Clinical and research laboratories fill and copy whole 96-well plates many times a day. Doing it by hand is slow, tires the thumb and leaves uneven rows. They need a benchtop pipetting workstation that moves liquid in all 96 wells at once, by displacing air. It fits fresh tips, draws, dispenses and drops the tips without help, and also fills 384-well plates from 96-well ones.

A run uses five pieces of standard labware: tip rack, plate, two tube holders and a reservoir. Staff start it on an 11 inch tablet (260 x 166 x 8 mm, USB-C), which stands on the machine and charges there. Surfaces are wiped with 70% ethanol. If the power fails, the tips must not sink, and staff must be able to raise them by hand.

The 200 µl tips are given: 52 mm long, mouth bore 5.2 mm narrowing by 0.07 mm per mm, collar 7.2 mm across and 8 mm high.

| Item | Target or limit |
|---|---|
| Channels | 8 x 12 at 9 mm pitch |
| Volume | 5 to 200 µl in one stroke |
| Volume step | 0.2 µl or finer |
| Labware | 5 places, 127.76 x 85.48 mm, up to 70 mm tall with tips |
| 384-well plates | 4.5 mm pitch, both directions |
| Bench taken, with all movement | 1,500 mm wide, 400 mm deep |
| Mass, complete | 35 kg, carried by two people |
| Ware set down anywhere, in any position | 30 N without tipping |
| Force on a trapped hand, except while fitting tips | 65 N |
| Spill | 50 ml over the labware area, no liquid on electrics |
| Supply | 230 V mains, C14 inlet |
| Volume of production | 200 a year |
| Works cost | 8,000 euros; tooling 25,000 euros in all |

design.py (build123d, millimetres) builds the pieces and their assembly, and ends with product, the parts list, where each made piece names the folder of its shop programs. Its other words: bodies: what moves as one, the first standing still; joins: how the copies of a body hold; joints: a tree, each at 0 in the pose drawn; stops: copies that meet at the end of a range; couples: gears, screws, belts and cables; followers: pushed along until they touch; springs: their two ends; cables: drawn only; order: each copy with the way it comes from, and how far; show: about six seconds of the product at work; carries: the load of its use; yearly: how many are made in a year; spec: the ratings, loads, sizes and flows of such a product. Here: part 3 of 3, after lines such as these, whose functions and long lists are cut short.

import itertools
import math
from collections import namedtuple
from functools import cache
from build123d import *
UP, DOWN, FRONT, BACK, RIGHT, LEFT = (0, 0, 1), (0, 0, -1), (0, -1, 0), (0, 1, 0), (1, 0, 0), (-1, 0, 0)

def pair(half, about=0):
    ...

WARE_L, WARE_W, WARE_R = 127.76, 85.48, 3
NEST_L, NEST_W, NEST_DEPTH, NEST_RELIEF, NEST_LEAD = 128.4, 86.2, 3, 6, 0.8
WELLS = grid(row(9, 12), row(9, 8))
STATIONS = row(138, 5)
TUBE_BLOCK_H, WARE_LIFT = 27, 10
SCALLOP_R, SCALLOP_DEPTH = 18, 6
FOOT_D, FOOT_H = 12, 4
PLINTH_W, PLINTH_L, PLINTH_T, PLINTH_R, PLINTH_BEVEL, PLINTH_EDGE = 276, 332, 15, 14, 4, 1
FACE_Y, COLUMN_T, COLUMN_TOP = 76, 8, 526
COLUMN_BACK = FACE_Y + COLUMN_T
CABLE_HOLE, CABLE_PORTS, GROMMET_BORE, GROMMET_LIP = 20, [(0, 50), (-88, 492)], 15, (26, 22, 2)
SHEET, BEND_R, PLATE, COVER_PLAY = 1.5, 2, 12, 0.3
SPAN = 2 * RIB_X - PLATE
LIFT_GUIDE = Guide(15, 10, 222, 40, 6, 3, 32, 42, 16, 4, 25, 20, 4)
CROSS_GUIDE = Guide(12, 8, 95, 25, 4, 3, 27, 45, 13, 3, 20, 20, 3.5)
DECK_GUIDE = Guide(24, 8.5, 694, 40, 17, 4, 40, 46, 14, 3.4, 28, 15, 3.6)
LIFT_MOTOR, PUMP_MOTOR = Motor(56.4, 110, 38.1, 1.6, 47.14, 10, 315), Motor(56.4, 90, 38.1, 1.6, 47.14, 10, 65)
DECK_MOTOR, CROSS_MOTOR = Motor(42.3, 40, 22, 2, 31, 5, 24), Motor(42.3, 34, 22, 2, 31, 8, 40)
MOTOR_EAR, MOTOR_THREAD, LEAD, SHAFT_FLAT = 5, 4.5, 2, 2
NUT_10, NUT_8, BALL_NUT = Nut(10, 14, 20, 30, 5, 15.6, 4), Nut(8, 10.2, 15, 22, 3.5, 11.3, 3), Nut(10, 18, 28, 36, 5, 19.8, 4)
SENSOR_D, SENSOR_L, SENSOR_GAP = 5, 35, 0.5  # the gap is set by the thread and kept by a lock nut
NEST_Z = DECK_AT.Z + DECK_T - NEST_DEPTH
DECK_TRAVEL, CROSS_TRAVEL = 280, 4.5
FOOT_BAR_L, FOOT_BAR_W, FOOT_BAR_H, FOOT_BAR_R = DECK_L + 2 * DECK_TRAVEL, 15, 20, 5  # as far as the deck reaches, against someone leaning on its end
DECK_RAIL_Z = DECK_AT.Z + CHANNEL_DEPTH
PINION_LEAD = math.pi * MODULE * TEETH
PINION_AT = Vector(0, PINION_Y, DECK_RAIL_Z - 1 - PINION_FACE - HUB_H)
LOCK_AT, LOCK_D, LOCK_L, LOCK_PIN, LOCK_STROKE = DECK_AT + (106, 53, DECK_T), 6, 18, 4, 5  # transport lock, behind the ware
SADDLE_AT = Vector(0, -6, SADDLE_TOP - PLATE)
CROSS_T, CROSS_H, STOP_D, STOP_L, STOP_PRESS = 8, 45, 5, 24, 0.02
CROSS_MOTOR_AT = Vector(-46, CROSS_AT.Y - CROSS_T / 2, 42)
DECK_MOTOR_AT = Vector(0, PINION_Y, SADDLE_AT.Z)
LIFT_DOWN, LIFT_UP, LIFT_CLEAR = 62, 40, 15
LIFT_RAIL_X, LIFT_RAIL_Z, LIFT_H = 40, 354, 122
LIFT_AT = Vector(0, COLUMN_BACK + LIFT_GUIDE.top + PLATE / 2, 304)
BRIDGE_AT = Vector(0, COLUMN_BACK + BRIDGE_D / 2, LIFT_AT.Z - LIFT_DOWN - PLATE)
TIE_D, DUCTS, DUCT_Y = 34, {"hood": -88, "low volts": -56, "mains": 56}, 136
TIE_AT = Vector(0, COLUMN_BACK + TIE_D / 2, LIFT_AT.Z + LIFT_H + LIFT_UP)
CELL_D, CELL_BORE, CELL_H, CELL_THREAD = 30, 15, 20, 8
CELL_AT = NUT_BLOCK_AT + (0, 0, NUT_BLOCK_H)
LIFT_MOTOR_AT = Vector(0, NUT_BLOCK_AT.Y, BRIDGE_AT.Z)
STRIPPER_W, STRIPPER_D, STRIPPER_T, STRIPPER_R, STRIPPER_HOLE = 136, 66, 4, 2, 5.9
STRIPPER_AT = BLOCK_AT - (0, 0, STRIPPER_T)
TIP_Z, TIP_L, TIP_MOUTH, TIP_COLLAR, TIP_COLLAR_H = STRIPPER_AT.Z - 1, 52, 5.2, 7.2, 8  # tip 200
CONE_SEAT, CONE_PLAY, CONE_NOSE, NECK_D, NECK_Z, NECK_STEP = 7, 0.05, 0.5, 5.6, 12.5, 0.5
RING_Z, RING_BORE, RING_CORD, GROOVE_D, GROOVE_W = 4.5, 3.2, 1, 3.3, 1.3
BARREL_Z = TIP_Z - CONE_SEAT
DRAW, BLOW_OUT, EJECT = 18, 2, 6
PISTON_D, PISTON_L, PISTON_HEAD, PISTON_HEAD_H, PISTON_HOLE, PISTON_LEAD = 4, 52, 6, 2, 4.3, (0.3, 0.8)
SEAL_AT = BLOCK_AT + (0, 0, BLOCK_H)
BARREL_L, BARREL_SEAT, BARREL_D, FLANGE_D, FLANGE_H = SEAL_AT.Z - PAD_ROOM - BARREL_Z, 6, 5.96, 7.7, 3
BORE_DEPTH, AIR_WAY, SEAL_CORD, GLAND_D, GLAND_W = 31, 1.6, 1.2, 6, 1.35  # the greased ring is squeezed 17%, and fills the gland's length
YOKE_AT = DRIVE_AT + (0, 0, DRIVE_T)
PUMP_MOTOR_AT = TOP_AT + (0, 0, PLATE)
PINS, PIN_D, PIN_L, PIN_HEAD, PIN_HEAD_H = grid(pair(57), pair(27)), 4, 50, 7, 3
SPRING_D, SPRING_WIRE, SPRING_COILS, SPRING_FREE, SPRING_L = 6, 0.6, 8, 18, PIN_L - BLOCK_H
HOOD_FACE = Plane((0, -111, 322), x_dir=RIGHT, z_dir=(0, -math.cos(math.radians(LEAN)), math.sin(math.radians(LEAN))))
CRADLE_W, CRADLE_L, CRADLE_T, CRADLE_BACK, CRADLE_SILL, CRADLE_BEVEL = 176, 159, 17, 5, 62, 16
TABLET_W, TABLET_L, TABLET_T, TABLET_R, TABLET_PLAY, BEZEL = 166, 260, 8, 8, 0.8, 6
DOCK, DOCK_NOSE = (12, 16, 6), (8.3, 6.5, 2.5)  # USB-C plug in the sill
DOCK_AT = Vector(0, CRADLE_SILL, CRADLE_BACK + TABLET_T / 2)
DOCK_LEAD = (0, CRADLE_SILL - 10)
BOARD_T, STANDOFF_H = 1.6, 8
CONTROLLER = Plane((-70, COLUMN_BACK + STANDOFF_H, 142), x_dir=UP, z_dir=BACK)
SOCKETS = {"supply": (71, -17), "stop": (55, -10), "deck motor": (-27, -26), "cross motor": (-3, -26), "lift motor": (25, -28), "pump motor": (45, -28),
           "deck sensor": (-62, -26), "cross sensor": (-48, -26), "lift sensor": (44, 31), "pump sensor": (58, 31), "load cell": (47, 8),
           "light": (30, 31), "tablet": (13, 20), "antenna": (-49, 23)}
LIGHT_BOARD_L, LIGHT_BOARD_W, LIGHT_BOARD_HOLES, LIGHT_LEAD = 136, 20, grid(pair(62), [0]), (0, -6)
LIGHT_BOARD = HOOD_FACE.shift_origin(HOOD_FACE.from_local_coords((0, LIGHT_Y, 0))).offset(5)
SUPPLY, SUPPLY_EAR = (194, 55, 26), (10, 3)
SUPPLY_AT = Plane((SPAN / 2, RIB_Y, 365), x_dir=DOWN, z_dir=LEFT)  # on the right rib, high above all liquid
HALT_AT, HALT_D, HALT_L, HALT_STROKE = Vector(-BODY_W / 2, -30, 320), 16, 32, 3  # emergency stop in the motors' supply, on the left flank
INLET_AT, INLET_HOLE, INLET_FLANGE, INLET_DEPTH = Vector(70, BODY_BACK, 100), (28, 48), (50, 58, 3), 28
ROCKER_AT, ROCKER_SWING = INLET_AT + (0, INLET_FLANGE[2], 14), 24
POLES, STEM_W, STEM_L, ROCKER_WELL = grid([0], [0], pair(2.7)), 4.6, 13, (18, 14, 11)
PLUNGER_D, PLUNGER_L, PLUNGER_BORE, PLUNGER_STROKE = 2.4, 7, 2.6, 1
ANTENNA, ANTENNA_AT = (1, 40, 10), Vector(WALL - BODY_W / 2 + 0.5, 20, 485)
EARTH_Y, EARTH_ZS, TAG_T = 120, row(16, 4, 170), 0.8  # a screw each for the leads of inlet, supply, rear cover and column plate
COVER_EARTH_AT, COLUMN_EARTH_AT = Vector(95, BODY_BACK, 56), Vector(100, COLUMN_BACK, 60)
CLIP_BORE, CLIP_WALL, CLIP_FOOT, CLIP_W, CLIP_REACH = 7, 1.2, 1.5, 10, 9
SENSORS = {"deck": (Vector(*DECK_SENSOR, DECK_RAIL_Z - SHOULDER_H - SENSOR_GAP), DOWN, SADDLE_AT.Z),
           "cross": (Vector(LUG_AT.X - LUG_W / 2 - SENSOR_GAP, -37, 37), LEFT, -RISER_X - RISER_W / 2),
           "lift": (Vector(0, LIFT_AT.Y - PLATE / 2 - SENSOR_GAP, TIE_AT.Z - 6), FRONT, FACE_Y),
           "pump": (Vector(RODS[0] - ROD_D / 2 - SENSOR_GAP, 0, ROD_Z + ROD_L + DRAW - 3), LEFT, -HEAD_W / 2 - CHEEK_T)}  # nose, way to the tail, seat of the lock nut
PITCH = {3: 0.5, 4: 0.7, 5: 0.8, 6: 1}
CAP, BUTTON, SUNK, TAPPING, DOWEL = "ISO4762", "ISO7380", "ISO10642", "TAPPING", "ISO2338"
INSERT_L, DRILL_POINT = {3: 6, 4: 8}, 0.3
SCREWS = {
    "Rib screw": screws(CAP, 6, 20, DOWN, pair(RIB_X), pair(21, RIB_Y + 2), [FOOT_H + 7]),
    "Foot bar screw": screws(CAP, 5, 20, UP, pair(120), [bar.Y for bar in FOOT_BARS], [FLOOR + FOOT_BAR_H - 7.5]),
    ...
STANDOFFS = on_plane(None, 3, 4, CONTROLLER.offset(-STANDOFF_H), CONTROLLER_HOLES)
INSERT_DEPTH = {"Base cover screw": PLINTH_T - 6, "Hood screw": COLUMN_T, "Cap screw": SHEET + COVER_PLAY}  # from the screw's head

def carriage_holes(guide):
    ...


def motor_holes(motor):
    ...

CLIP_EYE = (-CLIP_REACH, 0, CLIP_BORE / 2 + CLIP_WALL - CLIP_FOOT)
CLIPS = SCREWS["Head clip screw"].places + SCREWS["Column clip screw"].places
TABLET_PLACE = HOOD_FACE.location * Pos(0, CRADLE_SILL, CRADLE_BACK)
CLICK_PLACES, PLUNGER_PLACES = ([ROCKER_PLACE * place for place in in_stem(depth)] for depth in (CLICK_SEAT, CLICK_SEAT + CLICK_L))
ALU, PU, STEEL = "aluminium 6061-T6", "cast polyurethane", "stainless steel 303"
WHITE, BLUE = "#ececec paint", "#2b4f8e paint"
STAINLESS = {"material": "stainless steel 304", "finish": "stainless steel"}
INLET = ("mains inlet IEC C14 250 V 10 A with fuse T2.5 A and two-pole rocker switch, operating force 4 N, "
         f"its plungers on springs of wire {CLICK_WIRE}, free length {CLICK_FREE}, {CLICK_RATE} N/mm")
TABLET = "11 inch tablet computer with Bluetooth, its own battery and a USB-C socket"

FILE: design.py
HALT = "emergency stop switch 16 mm, latching mushroom, twist to release, normally closed, 24 V 8 A"
LOCK = "index plunger M6 with rest position, pin 4, stroke 5"
SERVO = "closed-loop stepper motor NEMA 23 with encoder and RS-485 driver built in, 24 V"


def made(name, material=ALU, finish="aluminium"):
    return {name: {"folder": name.lower().replace(" ", "_"), "material": material, "finish": finish}}


def bought(names, what, material, finish, grams, **more):
    return {name: {"bought": what, "material": material, "finish": finish, "grams": grams, **more} for name in names.split(", ")}


def thread(male, d, pitch, low, high, spots=((0, 0),)):
    return [{"male": male, "d": d, "pitch": pitch, "from": [x, y, low], "to": [x, y, high]} for x, y in spots]


def guide_unit(axis, guide, what, grams):
    return {**bought(f"{axis} rail", what, "stainless steel 420", "steel", grams[0]),
            **bought(f"{axis} carriage", what, "stainless steel 420", "steel", grams[1],
                     threads=thread(False, 3, PITCH[3], guide.top, guide.top - guide.thread, carriage_holes(guide)))}


def motor_unit(axis, shaft, motor, what, grams):
    tapped = thread(False, 3, PITCH[3], 0, -MOTOR_THREAD, motor_holes(motor)) if motor.size < 50 else []
    lead = thread(True, motor.shaft, LEAD, motor.pilot_h, motor.reach) if motor is not DECK_MOTOR else []
    return {**bought(f"{axis} motor", what, "steel", "black paint", grams[0], threads=tapped),
            **bought(f"{axis} {shaft}", what, "stainless steel 304", "steel", grams[1], threads=lead)}


def nut_unit(names, nut, grams):
    return bought(names, f"flanged lead nut Tr{nut.bore}x{LEAD}", "phosphor bronze", "bronze", grams,
                  threads=thread(False, nut.bore, LEAD, nut.thick, nut.thick - nut.length))


def each(name, count=None):
    return [f"{name}-{k + 1}" for k in range(count or len(SCREWS[name].places))]


def one(*names):
    return [f"{name}-1" for name in names]


def all_of(*names):
    return [copy for name in names for copy in each(name)]


def put(names, way, travel, **more):
    return {"put": [names] if isinstance(names, str) else names, "from": list(way), "travel": travel, **more}


def drive(*names):
    """Steps that put in patterns of screws, one for each way that they come from."""
    steps = []
    for name in names:
        ways = [tuple(round(v, 6) for v in Plane(place).z_dir) for place in SCREWS[name].places]
        steps += [put([copy for copy, w in zip(each(name), ways) if w == way], way, SCREWS[name].length + 8) for way in dict.fromkeys(ways)]
    return steps


def sensor_steps(axis):
    k, way = list(SENSORS).index(axis) + 1, SENSORS[axis][1]
    return [put(f"Home sensor-{k}", way, SENSOR_L), put(f"Sensor nut-{k}", way, SENSOR_L)]


def group(name, first, *steps):
    return {"group": name, "steps": [{"put": [first] if isinstance(first, str) else first}, *steps]}


def joint(name, kind, on, moves, at, axis, travel=None, **more):
    return {"name": name, "type": kind, "on": on, "moves": moves, "at": list(at), "axis": list(axis), **({"range": travel} if travel else {}), **more}


def stops(name, low, high):
    return [{"joint": name, "at": at, "between": between} for at, *between in (low, high)]


def lifted(mm):
    return {"lift motor": -mm * 360 / LEAD}


def drawn(mm):
    return {"pump motor": -mm * 360 / LEAD}


def cable(d, colour, *through):
    return {"d": d, "finish": f"{colour} rubber", "through": [[body, list(at), list(way)] for body, at, way in through]}


def socket(name, shift=0):
    """A cable's end in a connector of the controller."""
    x, y = SOCKETS[name]
    return "frame", CONTROLLER.from_local_coords((x, y + shift, BOARD_T + (3 if name == "antenna" else 7))), FRONT


def sensor_tail(axis, body):
    nose, way, _ = SENSORS[axis]
    return body, nose + Vector(way) * SENSOR_L, way


def low_port(dx, dz):
    x, z = CABLE_PORTS[0]
    return [("frame", (x + dx, FACE_Y - 8, z + dz), BACK), ("frame", (x + dx, COLUMN_BACK + 24, z + dz), BACK), ("frame", (-45, 130 + dx, 75 + dz), LEFT)]


def duct(name, dx, dy):
    return [("frame", (DUCTS[name] + dx, DUCT_Y + dy, BRIDGE_AT.Z + rise), DOWN) for rise in (24, -8)]


def high_port(k):
    """From the hood over the tie and down through the bridge, in the k-th place of the bundle; 0 is its middle."""
    (x, z), (dx, dz, _) = CABLE_PORTS[1], Vector(4.6 * (k > 0), 0).rotate(Axis.Z, 60 * k)
    return [("frame", (x + dx, FACE_Y - 8, z + dz), BACK), ("frame", (x + dx, COLUMN_BACK + 24, z + dz), BACK),
            ("frame", (x + dx, DUCT_Y + dz, TIE_AT.Z), DOWN), *duct("hood", dx, dz)]


def mains_duct(dx, dy):
    return [leaving(point) for point in duct("mains", dx, dy)[::-1]]


def supply_lead(colour, shift):
    return cable(2.4, colour, leaving(terminal(-80, shift - 18)), ("frame", (40, 146 - shift, 446), LEFT), ("frame", (-30, 146 - shift, 446), LEFT),
                 ("frame", (DUCTS["low volts"] - 3, DUCT_Y - shift, 400), DOWN), *duct("low volts", -3, -shift), socket("supply", shift))


def inlet_tab(dx, dz):
    return "frame", INLET_AT + (dx, -INLET_DEPTH, dz), FRONT


def terminal(x, dy):
    return "frame", SUPPLY_AT.from_local_coords((x, dy, SUPPLY[2])), RIGHT


def leaving(end):
    body, at, way = end
    return body, at, -Vector(way)


def earth_tag(k):
    return "frame", Vector(SPAN / 2 - TAG_T, EARTH_Y + 3, EARTH_ZS[k] - 3), RIGHT


def service_loop(shift):
    """From the clip on the head down, and up through the clip on the column; long enough for the whole lift."""
    head, column = ((place * Pos(CLIP_EYE) * Pos(shift, 0, 0)).position for place in CLIPS)
    bottom = (head + column) / 2
    return [("head", head + (0, 0, CLIP_W), DOWN), ("head", head - (0, 0, CLIP_W), DOWN), ("frame", (bottom.X, bottom.Y, 300), BACK),
            ("frame", column - (0, 0, CLIP_W), UP), ("frame", column + (0, 0, CLIP_W), UP), ("frame", column + (0, -16, 42), UP)]


CABLES = [
    cable(2.4, "brown", inlet_tab(7, 16), *mains_duct(3, 0), terminal(80, -10)),
    cable(2.4, "blue", inlet_tab(-7, 16), *mains_duct(-3, 0), terminal(80, -2)),
    cable(2.4, "green", inlet_tab(0, -16), ("frame", (84, 116, 125), UP), earth_tag(2)),
    cable(2.4, "green", leaving(terminal(80, 8)), *duct("mains", 0, -4), earth_tag(3)),
    cable(2.4, "green", ("frame", COVER_EARTH_AT + (3, -SHEET - TAG_T, -3), FRONT), ("frame", (98, 130, 120), UP), earth_tag(1)),
    cable(2.4, "green", ("frame", COLUMN_EARTH_AT + (3, TAG_T, -3), BACK), ("frame", (98, 112, 110), UP), earth_tag(0)),
    supply_lead("red", -2), supply_lead("black", 2),
    cable(4.4, "grey", ("frame", LIFT_MOTOR_AT + (-LIFT_MOTOR.size / 2, 0, 8 - LIFT_MOTOR.length), LEFT), ("frame", (-80, 130, 148), UP), socket("lift motor")),
    cable(4.4, "grey", ("head", PUMP_MOTOR_AT + (-PUMP_MOTOR.size / 2, 15, PUMP_MOTOR.length - 8), LEFT), ("head", (-62, 15, 440), LEFT), *service_loop(1.3),
          *high_port(1), socket("pump motor")),
    cable(3, "black", ("head", CELL_AT + (-CELL_D / 2, 0, CELL_H / 2), LEFT), ("head", (-36, 128, 372), UP), ("frame", (-50, 124, 400), LEFT),
          ("frame", (-66, 126, 340), DOWN), *duct("low volts", 3, 0), socket("load cell")),
    cable(4, "grey", ("saddle", DECK_MOTOR_AT + (0, DECK_MOTOR.size / 2, 8 - DECK_MOTOR.length), BACK), *low_port(3, -4), socket("deck motor")),
    cable(4, "grey", ("frame", CROSS_MOTOR_AT + (-CROSS_MOTOR.size / 2, 8 - CROSS_MOTOR.length, 0), LEFT), ("frame", (-99, -55, 52), BACK), ("frame", (-99, 42, 52), BACK),
          ("frame", (-50, 60, 54), RIGHT), *low_port(-4, -3), socket("cross motor")),
    cable(2.5, "black", sensor_tail("deck", "saddle"), ("saddle", (40, 0, 36), BACK), *low_port(4, 3), socket("deck sensor")),
    cable(2.5, "black", sensor_tail("cross", "frame"), ("frame", (-103, -15, 42), BACK), ("frame", (-101, 42, 44), BACK), ("frame", (-50, 60, 61), RIGHT),
          *low_port(-3, 4), socket("cross sensor")),
    cable(2.5, "black", sensor_tail("lift", "frame"), ("frame", (-40, 54, 484), LEFT), *high_port(6), socket("lift sensor")),
    cable(2.5, "black", sensor_tail("pump", "head"), ("head", (-100, 6, 414), UP), ("head", (-86, 12, 426), RIGHT), *service_loop(-2),
          *high_port(2), socket("pump sensor")),
    cable(2.5, "black", ("frame", LIGHT_BOARD.from_local_coords((*LIGHT_LEAD, 0)), -HOOD_FACE.z_dir), ("frame", (-85, -72, 370), UP), ("frame", (-108, 0, 460), BACK),
          *high_port(4), socket("light")),
    cable(3.5, "black", ("frame", HOOD_FACE.from_local_coords((*DOCK_LEAD, DOCK_AT.Z - DOCK[2] / 2)), -HOOD_FACE.z_dir), ("frame", (-80, -66, 400), UP),
          ("frame", (-102, 0, 468), BACK), *high_port(5), socket("tablet")),
    cable(4.4, "grey", ("frame", HALT_AT + (HALT_L, 0, 0), RIGHT), ("frame", (-84, -30, 345), UP), ("frame", (-114, -20, 420), UP), ("frame", (-112, 30, 472), BACK),
          *high_port(3), socket("stop")),
    cable(1.2, "black", ("frame", ANTENNA_AT + (0.5, 15, 0), RIGHT), *high_port(0), ("frame", (-56, 122, 130), DOWN), socket("antenna")),
]


def lift_act(act, body, grip, at, grams):
    """Taking a loose thing out of its place: its weight, and a little rubbing at the start."""
    weight = round(grams * 0.00981, 1)
    return {"act": act, "joint": body, "from": 0, "to": WARE_LIFT, "grip": grip, "at": list(at), "hold": "Deck-1", "by": [[grip, "Deck-1"]],
            "curve": [[0, 0], [0.5, round(1.1 * weight, 1)], [NEST_DEPTH, weight], [WARE_LIFT, weight]], "source": "worked"}


N = len(WELLS)
WARE = {"rack": "Tip rack-1", "plate": "Well plate-1", "block 1": "Tube block-1", "block 2": "Tube block-2", "reservoir": "Reservoir-1"}
TIPS = {f"tip {k + 1}": tip for k, tip in enumerate(each("Tip", N))}
PLUNGERS = {f"rocker plunger {k + 1}": plunger for k, plunger in enumerate(each("Rocker plunger", len(POLES)))}
CLICK_SPRINGS, BLADES = each("Rocker spring", len(POLES)), each("Contact blade", len(POLES))
SLOPE, OUTWARD = tuple(HOOD_FACE.y_dir), tuple(HOOD_FACE.z_dir)
INWARD = tuple(-HOOD_FACE.z_dir)

product = {
    "name": "96-channel pipetting workstation",
    "yearly": 200,
    "pieces": {
        **made("Plinth", finish=BLUE), **made("Foot bar", finish=BLUE), **made("Column plate"), **made("Left rib"), **made("Right rib"), **made("Bridge"), **made("Tie"),
        **made("Lift plate"), **made("Nut block"), **made("Left cheek"), **made("Right cheek"), **made("Pump block"), **made("Seal plate"),
        **made("Barrel", STEEL, "stainless steel"), **made("Piston", "stainless steel 316", "stainless steel"),
        **made("Drive plate"), **made("Yoke"), **made("Nut post"), **made("Top plate"), **made("Stripper plate"),
        **made("Stripper spring", "stainless steel 304", "stainless steel"), **made("Head cover", "aluminium 5052-H32"),
        **made("Riser"), **made("Cross plate"), **made("Nut lug"), **made("Saddle"), **made("Drip plate", PU, "black paint"),
        **made("Barrel pad", "silicone", "red rubber"), **made("Piston pad", "silicone", "red rubber"),
        **made("Deck"), **made("Rack", STEEL, "stainless steel"), **made("Pinion", "brass C360", "brass"), **made("Tube block"),
        **made("Base cover", PU, WHITE), **made("Hood", PU, WHITE), **made("Trim", PU, BLUE), **made("Top cap", PU, BLUE), **made("Cradle", PU, BLUE),
        **made("Rear cover", "steel DC01", WHITE), **made("Light bar", "PET", "#b8f4f4 plastic"),
        **made("Controller", "FR4", "green plastic"), **made("Light board", "FR4", "green plastic"),
        **guide_unit("Lift", LIFT_GUIDE, "linear guide MGN15, rail 222 with two ball carriages", (230, 59)),
        **guide_unit("Cross", CROSS_GUIDE, "linear guide MGN12, rail 95 with one long ball carriage", (62, 54)),
        **guide_unit("Deck", DECK_GUIDE, "linear guide MGW12, rail 694 with two ball carriages", (1030, 71)),
        **motor_unit("Lift", "lead screw", LIFT_MOTOR, f"{SERVO} 4 A 1.9 Nm, with thrust bearings and lead screw Tr10x2 x 315, hexagon socket in its end", (1200, 220)),
        **motor_unit("Pump", "ball screw", PUMP_MOTOR, f"{SERVO} 3 A 1.2 Nm, with preloaded thrust bearings and ball screw 10 x 2 x 65", (860, 70)),
        **motor_unit("Cross", "lead screw", CROSS_MOTOR, "stepper motor NEMA 17, 24 V 1 A 0.26 Nm, with lead screw Tr8x2 x 40", (210, 25)),
        **motor_unit("Deck", "motor shaft", DECK_MOTOR, "stepper motor NEMA 17, 24 V 1 A 0.42 Nm, 5 mm shaft with flat", (270, 10)),
        **nut_unit("Lift nut", NUT_10, 35), **nut_unit("Cross nut", NUT_8, 12),
        **bought("Pump nut", "flanged ball nut 10 x 2, preloaded, without backlash", "bearing steel 100Cr6", "steel", 60,
                 threads=thread(False, BALL_NUT.bore, LEAD, BALL_NUT.thick, BALL_NUT.thick - BALL_NUT.length)),
        **bought("Load cell", "through-hole flange load cell 2 kN, tension and compression, 350 ohm bridge, with flexible lead", "stainless steel 17-4PH", "steel", 70,
                 threads=[t for ends in ((0, CELL_THREAD), (CELL_H, CELL_H - CELL_THREAD)) for t in thread(False, 4, PITCH[4], *ends, motor_holes(NUT_10))]),
        **bought("Stop switch", HALT, "PA6 V0", "yellow plastic", 14, threads=thread(True, HALT_D, 1, 0, -HALT_L)), **bought("Stop button", HALT, "PA6 V0", "#c0281e plastic", 5),
        **bought("Stop switch nut", "panel nut M16x1", "PA6", "black plastic", 1, threads=thread(False, HALT_D, 1, 0, 3)),
        **bought("Lock body", LOCK, "stainless steel 303", "steel", 4, threads=thread(True, LOCK_D, PITCH[LOCK_D], 0, -LOCK_L)), **bought("Lock pin", LOCK, "stainless steel 303", "black plastic", 4),
        **bought("Bumper", "rubber buffer sleeve 8 x 3 x 6", "rubber PU", "black rubber", 0.3),
        **bought("Base seal", "self-adhesive closed-cell foam strip 6 x 2", "foam", "black rubber", 0.5),
        **bought("Dock plug", "USB-C dock plug with angled lead, charging at 5 V 2 A", "PC", "black plastic", 3),
        **bought("Guide rod", "hardened and ground linear shaft 10 h6 x 100", "hardened shaft steel", "steel", 62),
        **bought("Linear bush", "flanged linear ball bearing LMH10LUU", "bearing steel 100Cr6", "steel", 85),
        **bought("Stripper pin", "shoulder screw 4 x 50, thread M3 x 4", "stainless steel 304", "steel", 6, threads=thread(True, 3, PITCH[3], 0, -STRIPPER_T)),
        **bought("Standoff", "hexagon standoff M3 x 8, female, with a male end of 4", "brass C360", "brass", 2,
                 threads=thread(True, 3, PITCH[3], 0, -STANDOFFS.length) + thread(False, 3, PITCH[3], STANDOFF_H, 2)),
        **bought("Home sensor", "inductive proximity sensor M5, flush, 1 mm on all metals, NPN, 24 V 0.2 W", "stainless steel 303", "steel", 6, threads=thread(True, SENSOR_D, 0.5, 0, SENSOR_L)),
        **bought("Power supply", "enclosed power supply 180-264 V AC to 24 V 200 W, fanless, with thermal cut-out", "aluminium", "aluminium", 470),
        **bought("Mains inlet", INLET, "PA6 V0", "black plastic", 38), **bought("Mains rocker", INLET, "PA6 V0", "black plastic", 1.6),
        **bought("Rocker plunger", INLET, "PA6 V0", "white plastic", 0.04), **bought("Contact blade", INLET, "brass C260", "brass", 0.2),
        **bought("Rocker spring", INLET, "stainless spring steel 301", "steel", 0.04),
        **bought("Earth tag", "ring terminal M4, toothed", "brass C260", "tin", 0.3),
        **bought("Column grommet", "push-in cable grommet for a hole of 20 in a wall of 8", "rubber EPDM", "black rubber", 3),
        **bought("Bridge grommet", "push-in cable grommet for a hole of 20 in a wall of 12", "rubber EPDM", "black rubber", 4),
        **bought("Cable clip", "P-clip for a bundle of 7, screw M3", "PA6", "black plastic", 0.6),
        **bought("Antenna", "self-adhesive 2.4 GHz antenna with U.FL lead", "PET", "black plastic", 0.6),
        **bought("Tablet", TABLET, "aluminium", "#2a2a2c plastic", 420), **bought("Tablet screen", TABLET, "glass", "white plastic", 60),
        **bought("Tip", "pipette tip 200 ul", "PP medical", "#f2f2f0 plastic", 0.3),
        **bought("Tip rack", "tip rack for 96 tips, SBS footprint", "PP", "#303030 plastic", 75, prop=True),
        **bought("Well plate", "24-well plate with square wells at pitch 18, SBS footprint", "PS medical", "clear", 65, prop=True),
        **bought("Reservoir", "open reservoir, SBS footprint", "PP medical", "#e4e2e8 plastic", 42, prop=True),
        "Piston seal": {"bought": f"ORING {PISTON_D}x{SEAL_CORD}", "material": "rubber FKM"},
        "Cone seal": {"bought": f"ORING {RING_BORE}x{RING_CORD}", "material": "rubber FKM", "finish": "#6b3430 rubber"},
        "Foot": {"bought": f"FOOT {FOOT_D}x{FOOT_H}"}, "Stop pin": {"bought": f"ISO2338 {STOP_D}x{STOP_L}"}, "Set screw": {"bought": "ISO4026 M3x5"},
        "Inlet nut": {"bought": "ISO10511 M3"}, "Earth nut": {"bought": "ISO4032 M4"}, "Earth stud": {"bought": "STUD M4x12"}, "Sensor nut": {"bought": "ISO4035 M5x0.5"},
        **{name.replace("screw", "insert"): {"bought": f"INSERT M{SCREWS[name].d}x{INSERT_L[SCREWS[name].d]}"} for name in INSERT_DEPTH},
        **{name: {"bought": f"{kind} {'' if kind in (TAPPING, DOWEL) else 'M'}{d}x{length}", **(STAINLESS if kind == BUTTON or name == "Drip plate screw" else {})}
           for name, (kind, d, length, _) in SCREWS.items()},
    },
    "bodies": {
        "frame": ["Plinth-1"],
        "head": [*one("Lift plate", "Nut block", "Load cell", "Lift nut", "Left cheek", "Right cheek", "Pump block", "Barrel pad", "Seal plate", "Top plate", "Pump motor"),
                 *each("Lift carriage", 4), *each("Barrel", N), *each("Piston seal", N), *each("Cone seal", N), *each("Linear bush", 2),
                 *each("Head cover", 2), *each("Stripper spring", 4), "Home sensor-4", "Sensor nut-4", "Cable clip-1",
                 *all_of("Lift plate screw", "Nut block screw", "Lift nut screw", "Arm screw", "Cheek screw", "Block screw", "Pump motor screw",
                         "Bush screw", "Head front screw", "Head back screw", "Head clip screw", "Load cell screw", "Carriage dowel", "Arm dowel")],
        "pistons": [*one("Drive plate", "Piston pad", "Yoke", "Nut post", "Pump nut"), *each("Piston", N), *each("Guide rod", 2), *all_of("Yoke screw", "Pump nut screw")],
        "stripper": ["Stripper plate-1", *each("Stripper pin", 4)],
        "saddle": [*one("Saddle", "Nut lug", "Cross nut", "Drip plate", "Deck motor", "Home sensor", "Sensor nut"), *each("Cross carriage", 2), *each("Deck carriage", 2),
                   *all_of("Cross nut screw", "Lug screw", "Saddle screw", "Deck motor screw", "Deck carriage screw", "Drip plate screw")],
        "deck": [*one("Deck", "Rack", "Deck rail", "Lock body"), *each("Bumper", 2), *all_of("Deck rail screw", "Rack screw", "Bumper screw")],
        "lift rotor": ["Lift lead screw-1"], "pump rotor": ["Pump ball screw-1"], "cross rotor": ["Cross lead screw-1"],
        "deck rotor": one("Deck motor shaft", "Pinion", "Set screw"),
        "rocker": ["Mains rocker-1"], "stop button": ["Stop button-1"], "lock pin": ["Lock pin-1"], "tablet": one("Tablet", "Tablet screen"),
        **{body: [copy] for body, copy in (WARE | TIPS | PLUNGERS).items()},
    },
    "joins": [
        ["Foot-5", "Foot bar-1", "glue"], ["Foot-6", "Foot bar-1", "glue"], ["Foot-7", "Foot bar-2", "glue"], ["Foot-8", "Foot bar-2", "glue"],
        *[[foot, "Plinth-1", "glue"] for foot in each("Foot", 4)], *[[rod, "Yoke-1", "press"] for rod in each("Guide rod", 2)],
        ["Stop pin-1", "Cross plate-1", "press"], ["Earth stud-1", "Rear cover-1", "press"], ["Light bar-1", "Cradle-1", "glue"], ["Antenna-1", "Hood-1", "glue"],
        ["Dock plug-1", "Cradle-1", "glue"], ["Base seal-1", "Base cover-1", "glue"],
        *[[dowel, piece, "press"] for piece, *names in (("Plinth-1", "Rib dowel", "Riser dowel"), ("Column plate-1", "Rail dowel"), ("Lift plate-1", "Carriage dowel", "Arm dowel"))
          for dowel in all_of(*names)],
        *[[cover, insert, "overmould"] for cover, name, count in (("Base cover-1", "Base cover", 4), ("Hood-1", "Hood", 4), ("Top cap-1", "Cap", 2))
          for insert in each(f"{name} insert", count)],
    ],
    "joints": [
        joint("lift", "slide", "frame", "head", (0, LIFT_AT.Y, LIFT_RAIL_Z), UP, [-LIFT_DOWN, LIFT_UP]),
        joint("lift motor", "hinge", "frame", "lift rotor", LIFT_MOTOR_AT, UP, [-LIFT_UP * 360 / LEAD, LIFT_DOWN * 360 / LEAD]),
        joint("pump", "slide", "head", "pistons", YOKE_AT, UP, [-BLOW_OUT - EJECT, DRAW]),
        joint("pump motor", "hinge", "head", "pump rotor", PUMP_MOTOR_AT, UP, [-DRAW * 360 / LEAD, (BLOW_OUT + EJECT) * 360 / LEAD]),
        joint("strip", "slide", "head", "stripper", STRIPPER_AT, UP, [-EJECT, 0]),
        joint("cross", "slide", "frame", "saddle", SADDLE_AT, BACK, pair(CROSS_TRAVEL)),
        joint("cross motor", "hinge", "frame", "cross rotor", CROSS_MOTOR_AT, BACK, pair(CROSS_TRAVEL * 360 / LEAD)),
        # The controller holds the deck until the tips are clear of the ware
        joint("deck", "slide", "saddle", "deck", (0, 0, DECK_RAIL_Z), RIGHT, pair(DECK_TRAVEL), after=lifted(LIFT_CLEAR)),
        joint("deck motor", "hinge", "saddle", "deck rotor", PINION_AT, UP, pair(DECK_TRAVEL * 360 / PINION_LEAD), after=lifted(LIFT_CLEAR)),
        joint("switch", "hinge", "frame", "rocker", ROCKER_AT, UP, [0, ROCKER_SWING], holds_by=one("Rocker plunger", "Contact blade")),
        *[joint(body, "slide", "rocker", body, place.position, Plane(place).z_dir, [-PLUNGER_STROKE, 0]) for body, place in zip(PLUNGERS, PLUNGER_PLACES)],
        joint("stop", "slide", "frame", "stop button", HALT_AT, RIGHT, [0, HALT_STROKE], holds_by=one("Stop button", "Stop switch")),
        joint("lock", "slide", "deck", "lock pin", LOCK_AT, DOWN, [0, LOCK_STROKE], holds_by=one("Lock pin", "Lock body")),
        joint("tablet", "slide", "frame", "tablet", TABLET_PLACE.position, SLOPE, [0, CRADLE_L - CRADLE_SILL + 5], loose=True),
        *[joint(body, "slide", "head", body, (x, y, TIP_Z), DOWN, [0, CONE_SEAT + 3], comes_out=True, holds_by=[tip, seal])
          for (body, tip), seal, (x, y) in zip(TIPS.items(), each("Cone seal", N), WELLS)],
        *[joint(body, "slide", "deck", body, (x, 0, NEST_Z), UP, [0, WARE_LIFT], comes_out=True) for body, x in zip(WARE, STATIONS)],
    ],
    "stops": [
        *stops("lift", (-LIFT_DOWN, "Lift plate-1", "Bridge-1"), (LIFT_UP, "Lift plate-1", "Tie-1")),
        *stops("pump", (-BLOW_OUT - EJECT, "Drive plate-1", "Seal plate-1"), (DRAW, "Pump nut-1", "Top plate-1")),
        *stops("cross", (-CROSS_TRAVEL, "Saddle-1", "Stop pin-1"), (CROSS_TRAVEL, "Saddle-1", "Stop pin-1")),
        *stops("deck", (-DECK_TRAVEL, "Bumper-2", "Deck carriage-2"), (DECK_TRAVEL, "Bumper-1", "Deck carriage-1")),
        {"joint": "strip", "at": 0, "between": one("Stripper plate", "Pump block")},
        *stops("switch", (0, "Mains rocker-1", "Mains inlet-1"), (ROCKER_SWING, "Mains rocker-1", "Mains inlet-1")),
    ],
    "couples": [
        *[{"follows": axis, "drive": f"{axis} motor", "ratio": -LEAD / 360, "between": one(f"{axis.title()} nut", f"{axis.title()} {kind} screw")}
          for axis, kind in (("lift", "lead"), ("pump", "ball"), ("cross", "lead"))],
        {"follows": "deck", "drive": "deck motor", "ratio": -PINION_LEAD / 360, "between": one("Rack", "Pinion")},
    ],
    "followers": [{"joint": "strip", "between": one("Stripper pin", "Drive plate"), "toward": 1},
                  *[{"joint": body, "between": [plunger, blade], "toward": 1} for (body, plunger), blade in zip(PLUNGERS.items(), BLADES)],
                  # Nothing pushes a tip back up: once it is off its seal it drops away
                  *[{"joint": body, "between": [tip, "Stripper plate-1"], "toward": -1} for body, tip in TIPS.items()]],
    "springs": [*[{"copy": spring, "from": ["head", [x, y, SEAL_AT.Z]], "to": ["stripper", [x, y, SEAL_AT.Z + SPRING_L]]} for spring, (x, y) in zip(each("Stripper spring", 4), PINS)],
                *[{"copy": spring, "from": ["rocker", list(seat.position)], "to": [body, list(end.position)]}
                  for spring, seat, body, end in zip(CLICK_SPRINGS, CLICK_PLACES, PLUNGERS, PLUNGER_PLACES)]],
    "order": [
        {"put": ["Plinth-1"]}, put(each("Foot", 4), DOWN, 10),

        group("column", "Column plate-1",
              put(each("Column grommet", 2), FRONT, 15), *drive("Rail dowel"), put(each("Lift rail", 2), BACK, 20), *drive("Lift rail screw"),
              put(each("Lift carriage", 4), UP, 200), *sensor_steps("lift"),
              group("lift plate", "Lift plate-1", *drive("Carriage dowel")), put("@lift plate", BACK, 20), *drive("Lift plate screw"),
              group("head", "Pump block-1",
                    put(each("Barrel", N), UP, BARREL_L + 4), put(each("Piston seal", N), UP, 5), put("Barrel pad-1", UP, 5), put("Seal plate-1", UP, 10), *drive("Block screw"),
                    put("Stripper plate-1", DOWN, 20), put(each("Cone seal", N), DOWN, 8), put(each("Stripper spring", 4), UP, 20), put(each("Stripper pin", 4), UP, 60),
                    put("Drive plate-1", UP, 10), put(each("Piston", N), UP, 55), put("Piston pad-1", UP, 5),
                    group("yoke", "Yoke-1", put(each("Guide rod", 2), UP, 15)), put("@yoke", UP, 10), *drive("Yoke screw"),
                    put("Nut post-1", UP, 100), put("Pump nut-1", UP, 100), *drive("Pump nut screw"),
                    put("Top plate-1", UP, 80), put("Left cheek-1", LEFT, 10), put("Right cheek-1", RIGHT, 10), *drive("Cheek screw"),
                    # bushes and motor are tightened last, where the pistons' seals have centred the yoke
                    put(each("Linear bush", 2), UP, 70), *drive("Bush screw"),
                    put(one("Pump motor", "Pump ball screw"), UP, 70), *drive("Pump motor screw"), *sensor_steps("pump"),
                    put("Head cover-1", FRONT, 10), put("Head cover-2", BACK, 80), *drive("Head front screw", "Head back screw")),
              put("@head", FRONT, 50), *drive("Arm dowel", "Arm screw"),
              put("Cable clip-1", LEFT, 15), put("Cable clip-2", FRONT, 15), *drive("Head clip screw", "Column clip screw"),
              group("right rib", "Right rib-1", put("Power supply-1", LEFT, 10), *drive("Supply screw")),
              put("Left rib-1", BACK, 80), put("@right rib", BACK, 80), *drive("Column screw"), put("Tie-1", BACK, 80), *drive("Tie screw"),
              group("lift drive", "Bridge-1", put(each("Bridge grommet", len(DUCTS)), DOWN, 20), put(one("Lift motor", "Lift lead screw"), DOWN, 325), *drive("Lift motor screw"),
                    group("lift nut", "Nut block-1", put("Load cell-1", UP, 10), *drive("Load cell screw"), put("Lift nut-1", UP, 20), *drive("Lift nut screw")),
                    put("@lift nut", UP, 245)),
              put("@lift drive", BACK, 80), *drive("Bridge screw", "Nut block screw")),
        put("@column", UP, 20), *drive("Rib dowel", "Rib screw"),
        put(each("Earth tag", 4), LEFT, 10), put("Earth tag-5", BACK, 10), *drive("Earth screw", "Column earth screw"),
        put(each("Standoff", 6), BACK, 10), put("Controller-1", BACK, 70), *drive("Controller screw"),
        group("stage", "Cross plate-1",
              put("Stop pin-1", UP, 20), put(one("Cross motor", "Cross lead screw"), FRONT, 50), *drive("Cross motor screw"),
              put(each("Riser", 2), BACK, 10), *drive("Cross plate screw"),
              put(each("Cross rail", 2), UP, 15), *drive("Cross rail screw"), put(each("Cross carriage", 2), BACK, 75),
              group("lug", "Nut lug-1", put("Cross nut-1", FRONT, 20), *drive("Cross nut screw")), put("@lug", BACK, 30), *sensor_steps("cross"),
              group("saddle", "Saddle-1", put(one("Deck motor", "Deck motor shaft"), DOWN, 30), *drive("Deck motor screw"),
                    put("Pinion-1", UP, 20), put("Set screw-1", BACK, 10), *sensor_steps("deck"), put(each("Deck carriage", 2), UP, 10), *drive("Deck carriage screw")),
              put("@saddle", UP, 60), *drive("Saddle screw", "Lug screw")),
        put("@stage", FRONT, 250), *drive("Riser dowel", "Riser screw"),
        group("base cover", "Base cover-1", put(each("Base cover insert", 4), DOWN, 10), put("Base seal-1", BACK, 10)),
        {"put": ["@base cover"], "path": [[0, -2, 0], [0, 0, 80], [0, -230, 0]]}, *drive("Base cover screw"), put("Drip plate-1", UP, 20), *drive("Drip plate screw"),
        group("deck", "Deck-1", put("Rack-1", DOWN, 15), put("Deck rail-1", DOWN, 15), *drive("Rack screw", "Deck rail screw"), put(one("Lock body", "Lock pin"), UP, 25)),
        put("@deck", RIGHT, 490), put(each("Bumper", 2), DOWN, 15), *drive("Bumper screw"),
        group("hood", "Hood-1", put(each("Hood insert", 4), BACK, 10), put("Antenna-1", RIGHT, 100),
              put(one("Stop switch", "Stop button"), LEFT, 40), put("Stop switch nut-1", RIGHT, 40),
              group("cradle", "Cradle-1", put("Light bar-1", OUTWARD, 10), put("Dock plug-1", SLOPE, 120), put("Light board-1", INWARD, 15), *drive("Light board screw")),
              put("@cradle", OUTWARD, 20), *drive("Cradle screw")),
        put("@hood", FRONT, 200), *drive("Hood screw"),
        {"put": ["Trim-1"], "path": [[0, 0, -70], [0, -200, 0]]}, *drive("Trim screw"),
        group("rear cover", "Rear cover-1", put("Earth stud-1", BACK, 15), put("Earth tag-6", FRONT, 15), put("Earth nut-1", FRONT, 15),
              put([*one("Mains inlet", "Mains rocker"), *CLICK_SPRINGS, *PLUNGERS.values(), *BLADES], BACK, 35), *drive("Inlet screw"), put(each("Inlet nut", 2), FRONT, 10)),
        put("@rear cover", BACK, 100), *drive("Rear cover screw"),
        group("cap", "Top cap-1", put("Cap insert-1", LEFT, 10), put("Cap insert-2", RIGHT, 10)), put("@cap", UP, 60), *drive("Cap screw"),
        group("front foot bar", "Foot bar-1", put(["Foot-5", "Foot-6"], DOWN, 10)), put("@front foot bar", UP, 20),
        group("rear foot bar", "Foot bar-2", put(["Foot-7", "Foot-8"], DOWN, 10)), put("@rear foot bar", UP, 20), *drive("Foot bar screw"),
        put(one("Tablet", "Tablet screen"), SLOPE, 110),
        *[put(copy, UP, 10) for copy in WARE.values()], put(each("Tip", N), DOWN, 10),
    ],
    "cables": CABLES,
    "show": [
        {"light": True, "seconds": 0.3}, {"move": {**lifted(LIFT_CLEAR), "deck motor": 0}, "seconds": 0.3},
        {"move": {"deck motor": STATIONS[4] * 360 / PINION_LEAD}, "seconds": 1}, {"move": lifted(-45), "seconds": 0.6}, {"move": drawn(16), "seconds": 0.6},
        {"move": lifted(LIFT_CLEAR), "seconds": 0.6}, {"move": {"deck motor": 0}, "seconds": 1}, {"move": lifted(-42), "seconds": 0.6},
        {"move": drawn(-BLOW_OUT), "seconds": 0.6}, {"move": {**lifted(0), **drawn(0)}, "seconds": 0.6},
    ],
    "carries": [{"on": ["Deck-1"], "newtons": 50}],
    "spec": {
        "size": [FOOT_BAR_L, PLINTH_L, None], "grams": 33600, "volts": 230, "watts": 220,
        "mates": [["Deck-1", "SBS nest"], ["Tip-1", "tip 200"], ["Barrel-1", "pitch 9"], ["Tip rack-1", "tip hole 200"],
                  ["Tube block-1", "SBS plate"], ["Tube block-1", "wells 96"], ["Tube block-1", "tube 0.2 hole"]],
        "wetted": one("Tip", "Well plate", "Reservoir"), "meets": ["water", "ethanol"], "range_c": [15, 35],
        "flows": [{"of": "air", "bar": 0.1, "in": [*WELLS[0], TIP_Z - TIP_L + 1], "out": [*WELLS[0], BARREL_Z + BARREL_L - BORE_DEPTH + 1]}],  # one channel of the 96
        # The controller gives the cross motor an eighth of its current, and so 24 of its rated 195
        # Rated: running torques, three quarters of the holding ones. 96 dry tips go on with 600 N at most; ejecting adds the pistons' seals and the springs
        "work": [{"drive": "lift motor", "by": "motor", "out": "lift", "travel": LIFT_DOWN + LIFT_UP, "newtons": 1000, "rated": 1425},
                 {"drive": "pump motor", "by": "motor", "out": "pump", "travel": DRAW + BLOW_OUT + EJECT, "newtons": 900, "rated": 900},
                 {"drive": "deck motor", "by": "motor", "out": "deck", "travel": 2 * DECK_TRAVEL, "newtons": 15, "rated": 315},
                 {"drive": "cross motor", "by": "motor", "out": "cross", "travel": 2 * CROSS_TRAVEL, "newtons": 20, "rated": 195}],
        "loads": [{"on": "Seal plate-1", "newtons": 1000, "way": UP, "at": list(SEAL_AT)}, {"on": "Deck-1", "newtons": 1000, "way": DOWN, "at": [0, 0, NEST_Z]}],
        "acts": [
            {"act": "lift tablet from cradle", "joint": "tablet", "from": 0, "to": CRADLE_L - CRADLE_SILL, "grip": "Tablet-1", "hold": "Cradle-1",
             "at": list(HOOD_FACE.from_local_coords((0, CRADLE_SILL + TABLET_L - 4, CRADLE_BACK + TABLET_T))), "by": [["Tablet-1", "Cradle-1"], "bought USB-C plug with its latch"],
             "curve": [[0, 0], [1, 15], [DOCK_NOSE[1], 4.7], [CRADLE_L - CRADLE_SILL, 4.7]], "source": "worked"},
            {"act": "key press", "joint": "switch", "from": 0, "to": ROCKER_SWING, "grip": "Mains rocker-1", "at": list(ROCKER_AT + (-6, 5.5, 0)), "hold": "Plinth-1",
             "by": [*CLICK_SPRINGS, *map(list, zip(PLUNGERS.values(), BLADES))],
             "curve": [[0, 0], [0.5, 4.2], [6, 3.8], [11, 3.2], [13, -1.1], [18, -1.8], [23.5, -2.3], [ROCKER_SWING, 4]], "source": "worked"},
            lift_act("lift tip rack from nest", "rack", "Tip rack-1", (STATIONS[0], -41, NEST_Z + 30), 75),
            lift_act("lift plate from nest", "plate", "Well plate-1", (STATIONS[1], -41, NEST_Z + 18), 65),
            lift_act("lift tube block from nest", "block 2", "Tube block-2", (STATIONS[3], SCALLOP_DEPTH - WARE_W / 2, NEST_Z + 18), 700),
            lift_act("lift reservoir from nest", "reservoir", "Reservoir-1", (STATIONS[4], -WARE_W / 2, NEST_Z + 30), 42),
            {"act": "strike emergency stop", "joint": "stop", "from": 0, "to": HALT_STROKE, "grip": "Stop button-1", "at": list(HALT_AT - (19, 0, 0)), "hold": "Plinth-1",
             "by": ["bought switch with its latch"], "curve": [[0, 0], [1.5, 15], [2, 4], [HALT_STROKE, 15]], "source": "worked"},
            # Only after carrying, with the deck still empty
            {"act": "release transport lock", "joint": "lock", "from": LOCK_STROKE, "to": 0, "grip": "Lock pin-1", "at": list(LOCK_AT + (6, 0, 17.5)), "hold": "Deck-1",
             "by": ["bought plunger with its spring"], "curve": [[LOCK_STROKE, 0], [LOCK_STROKE - 0.2, 4], [0, 12]], "source": "worked"},
        ],
    },
}
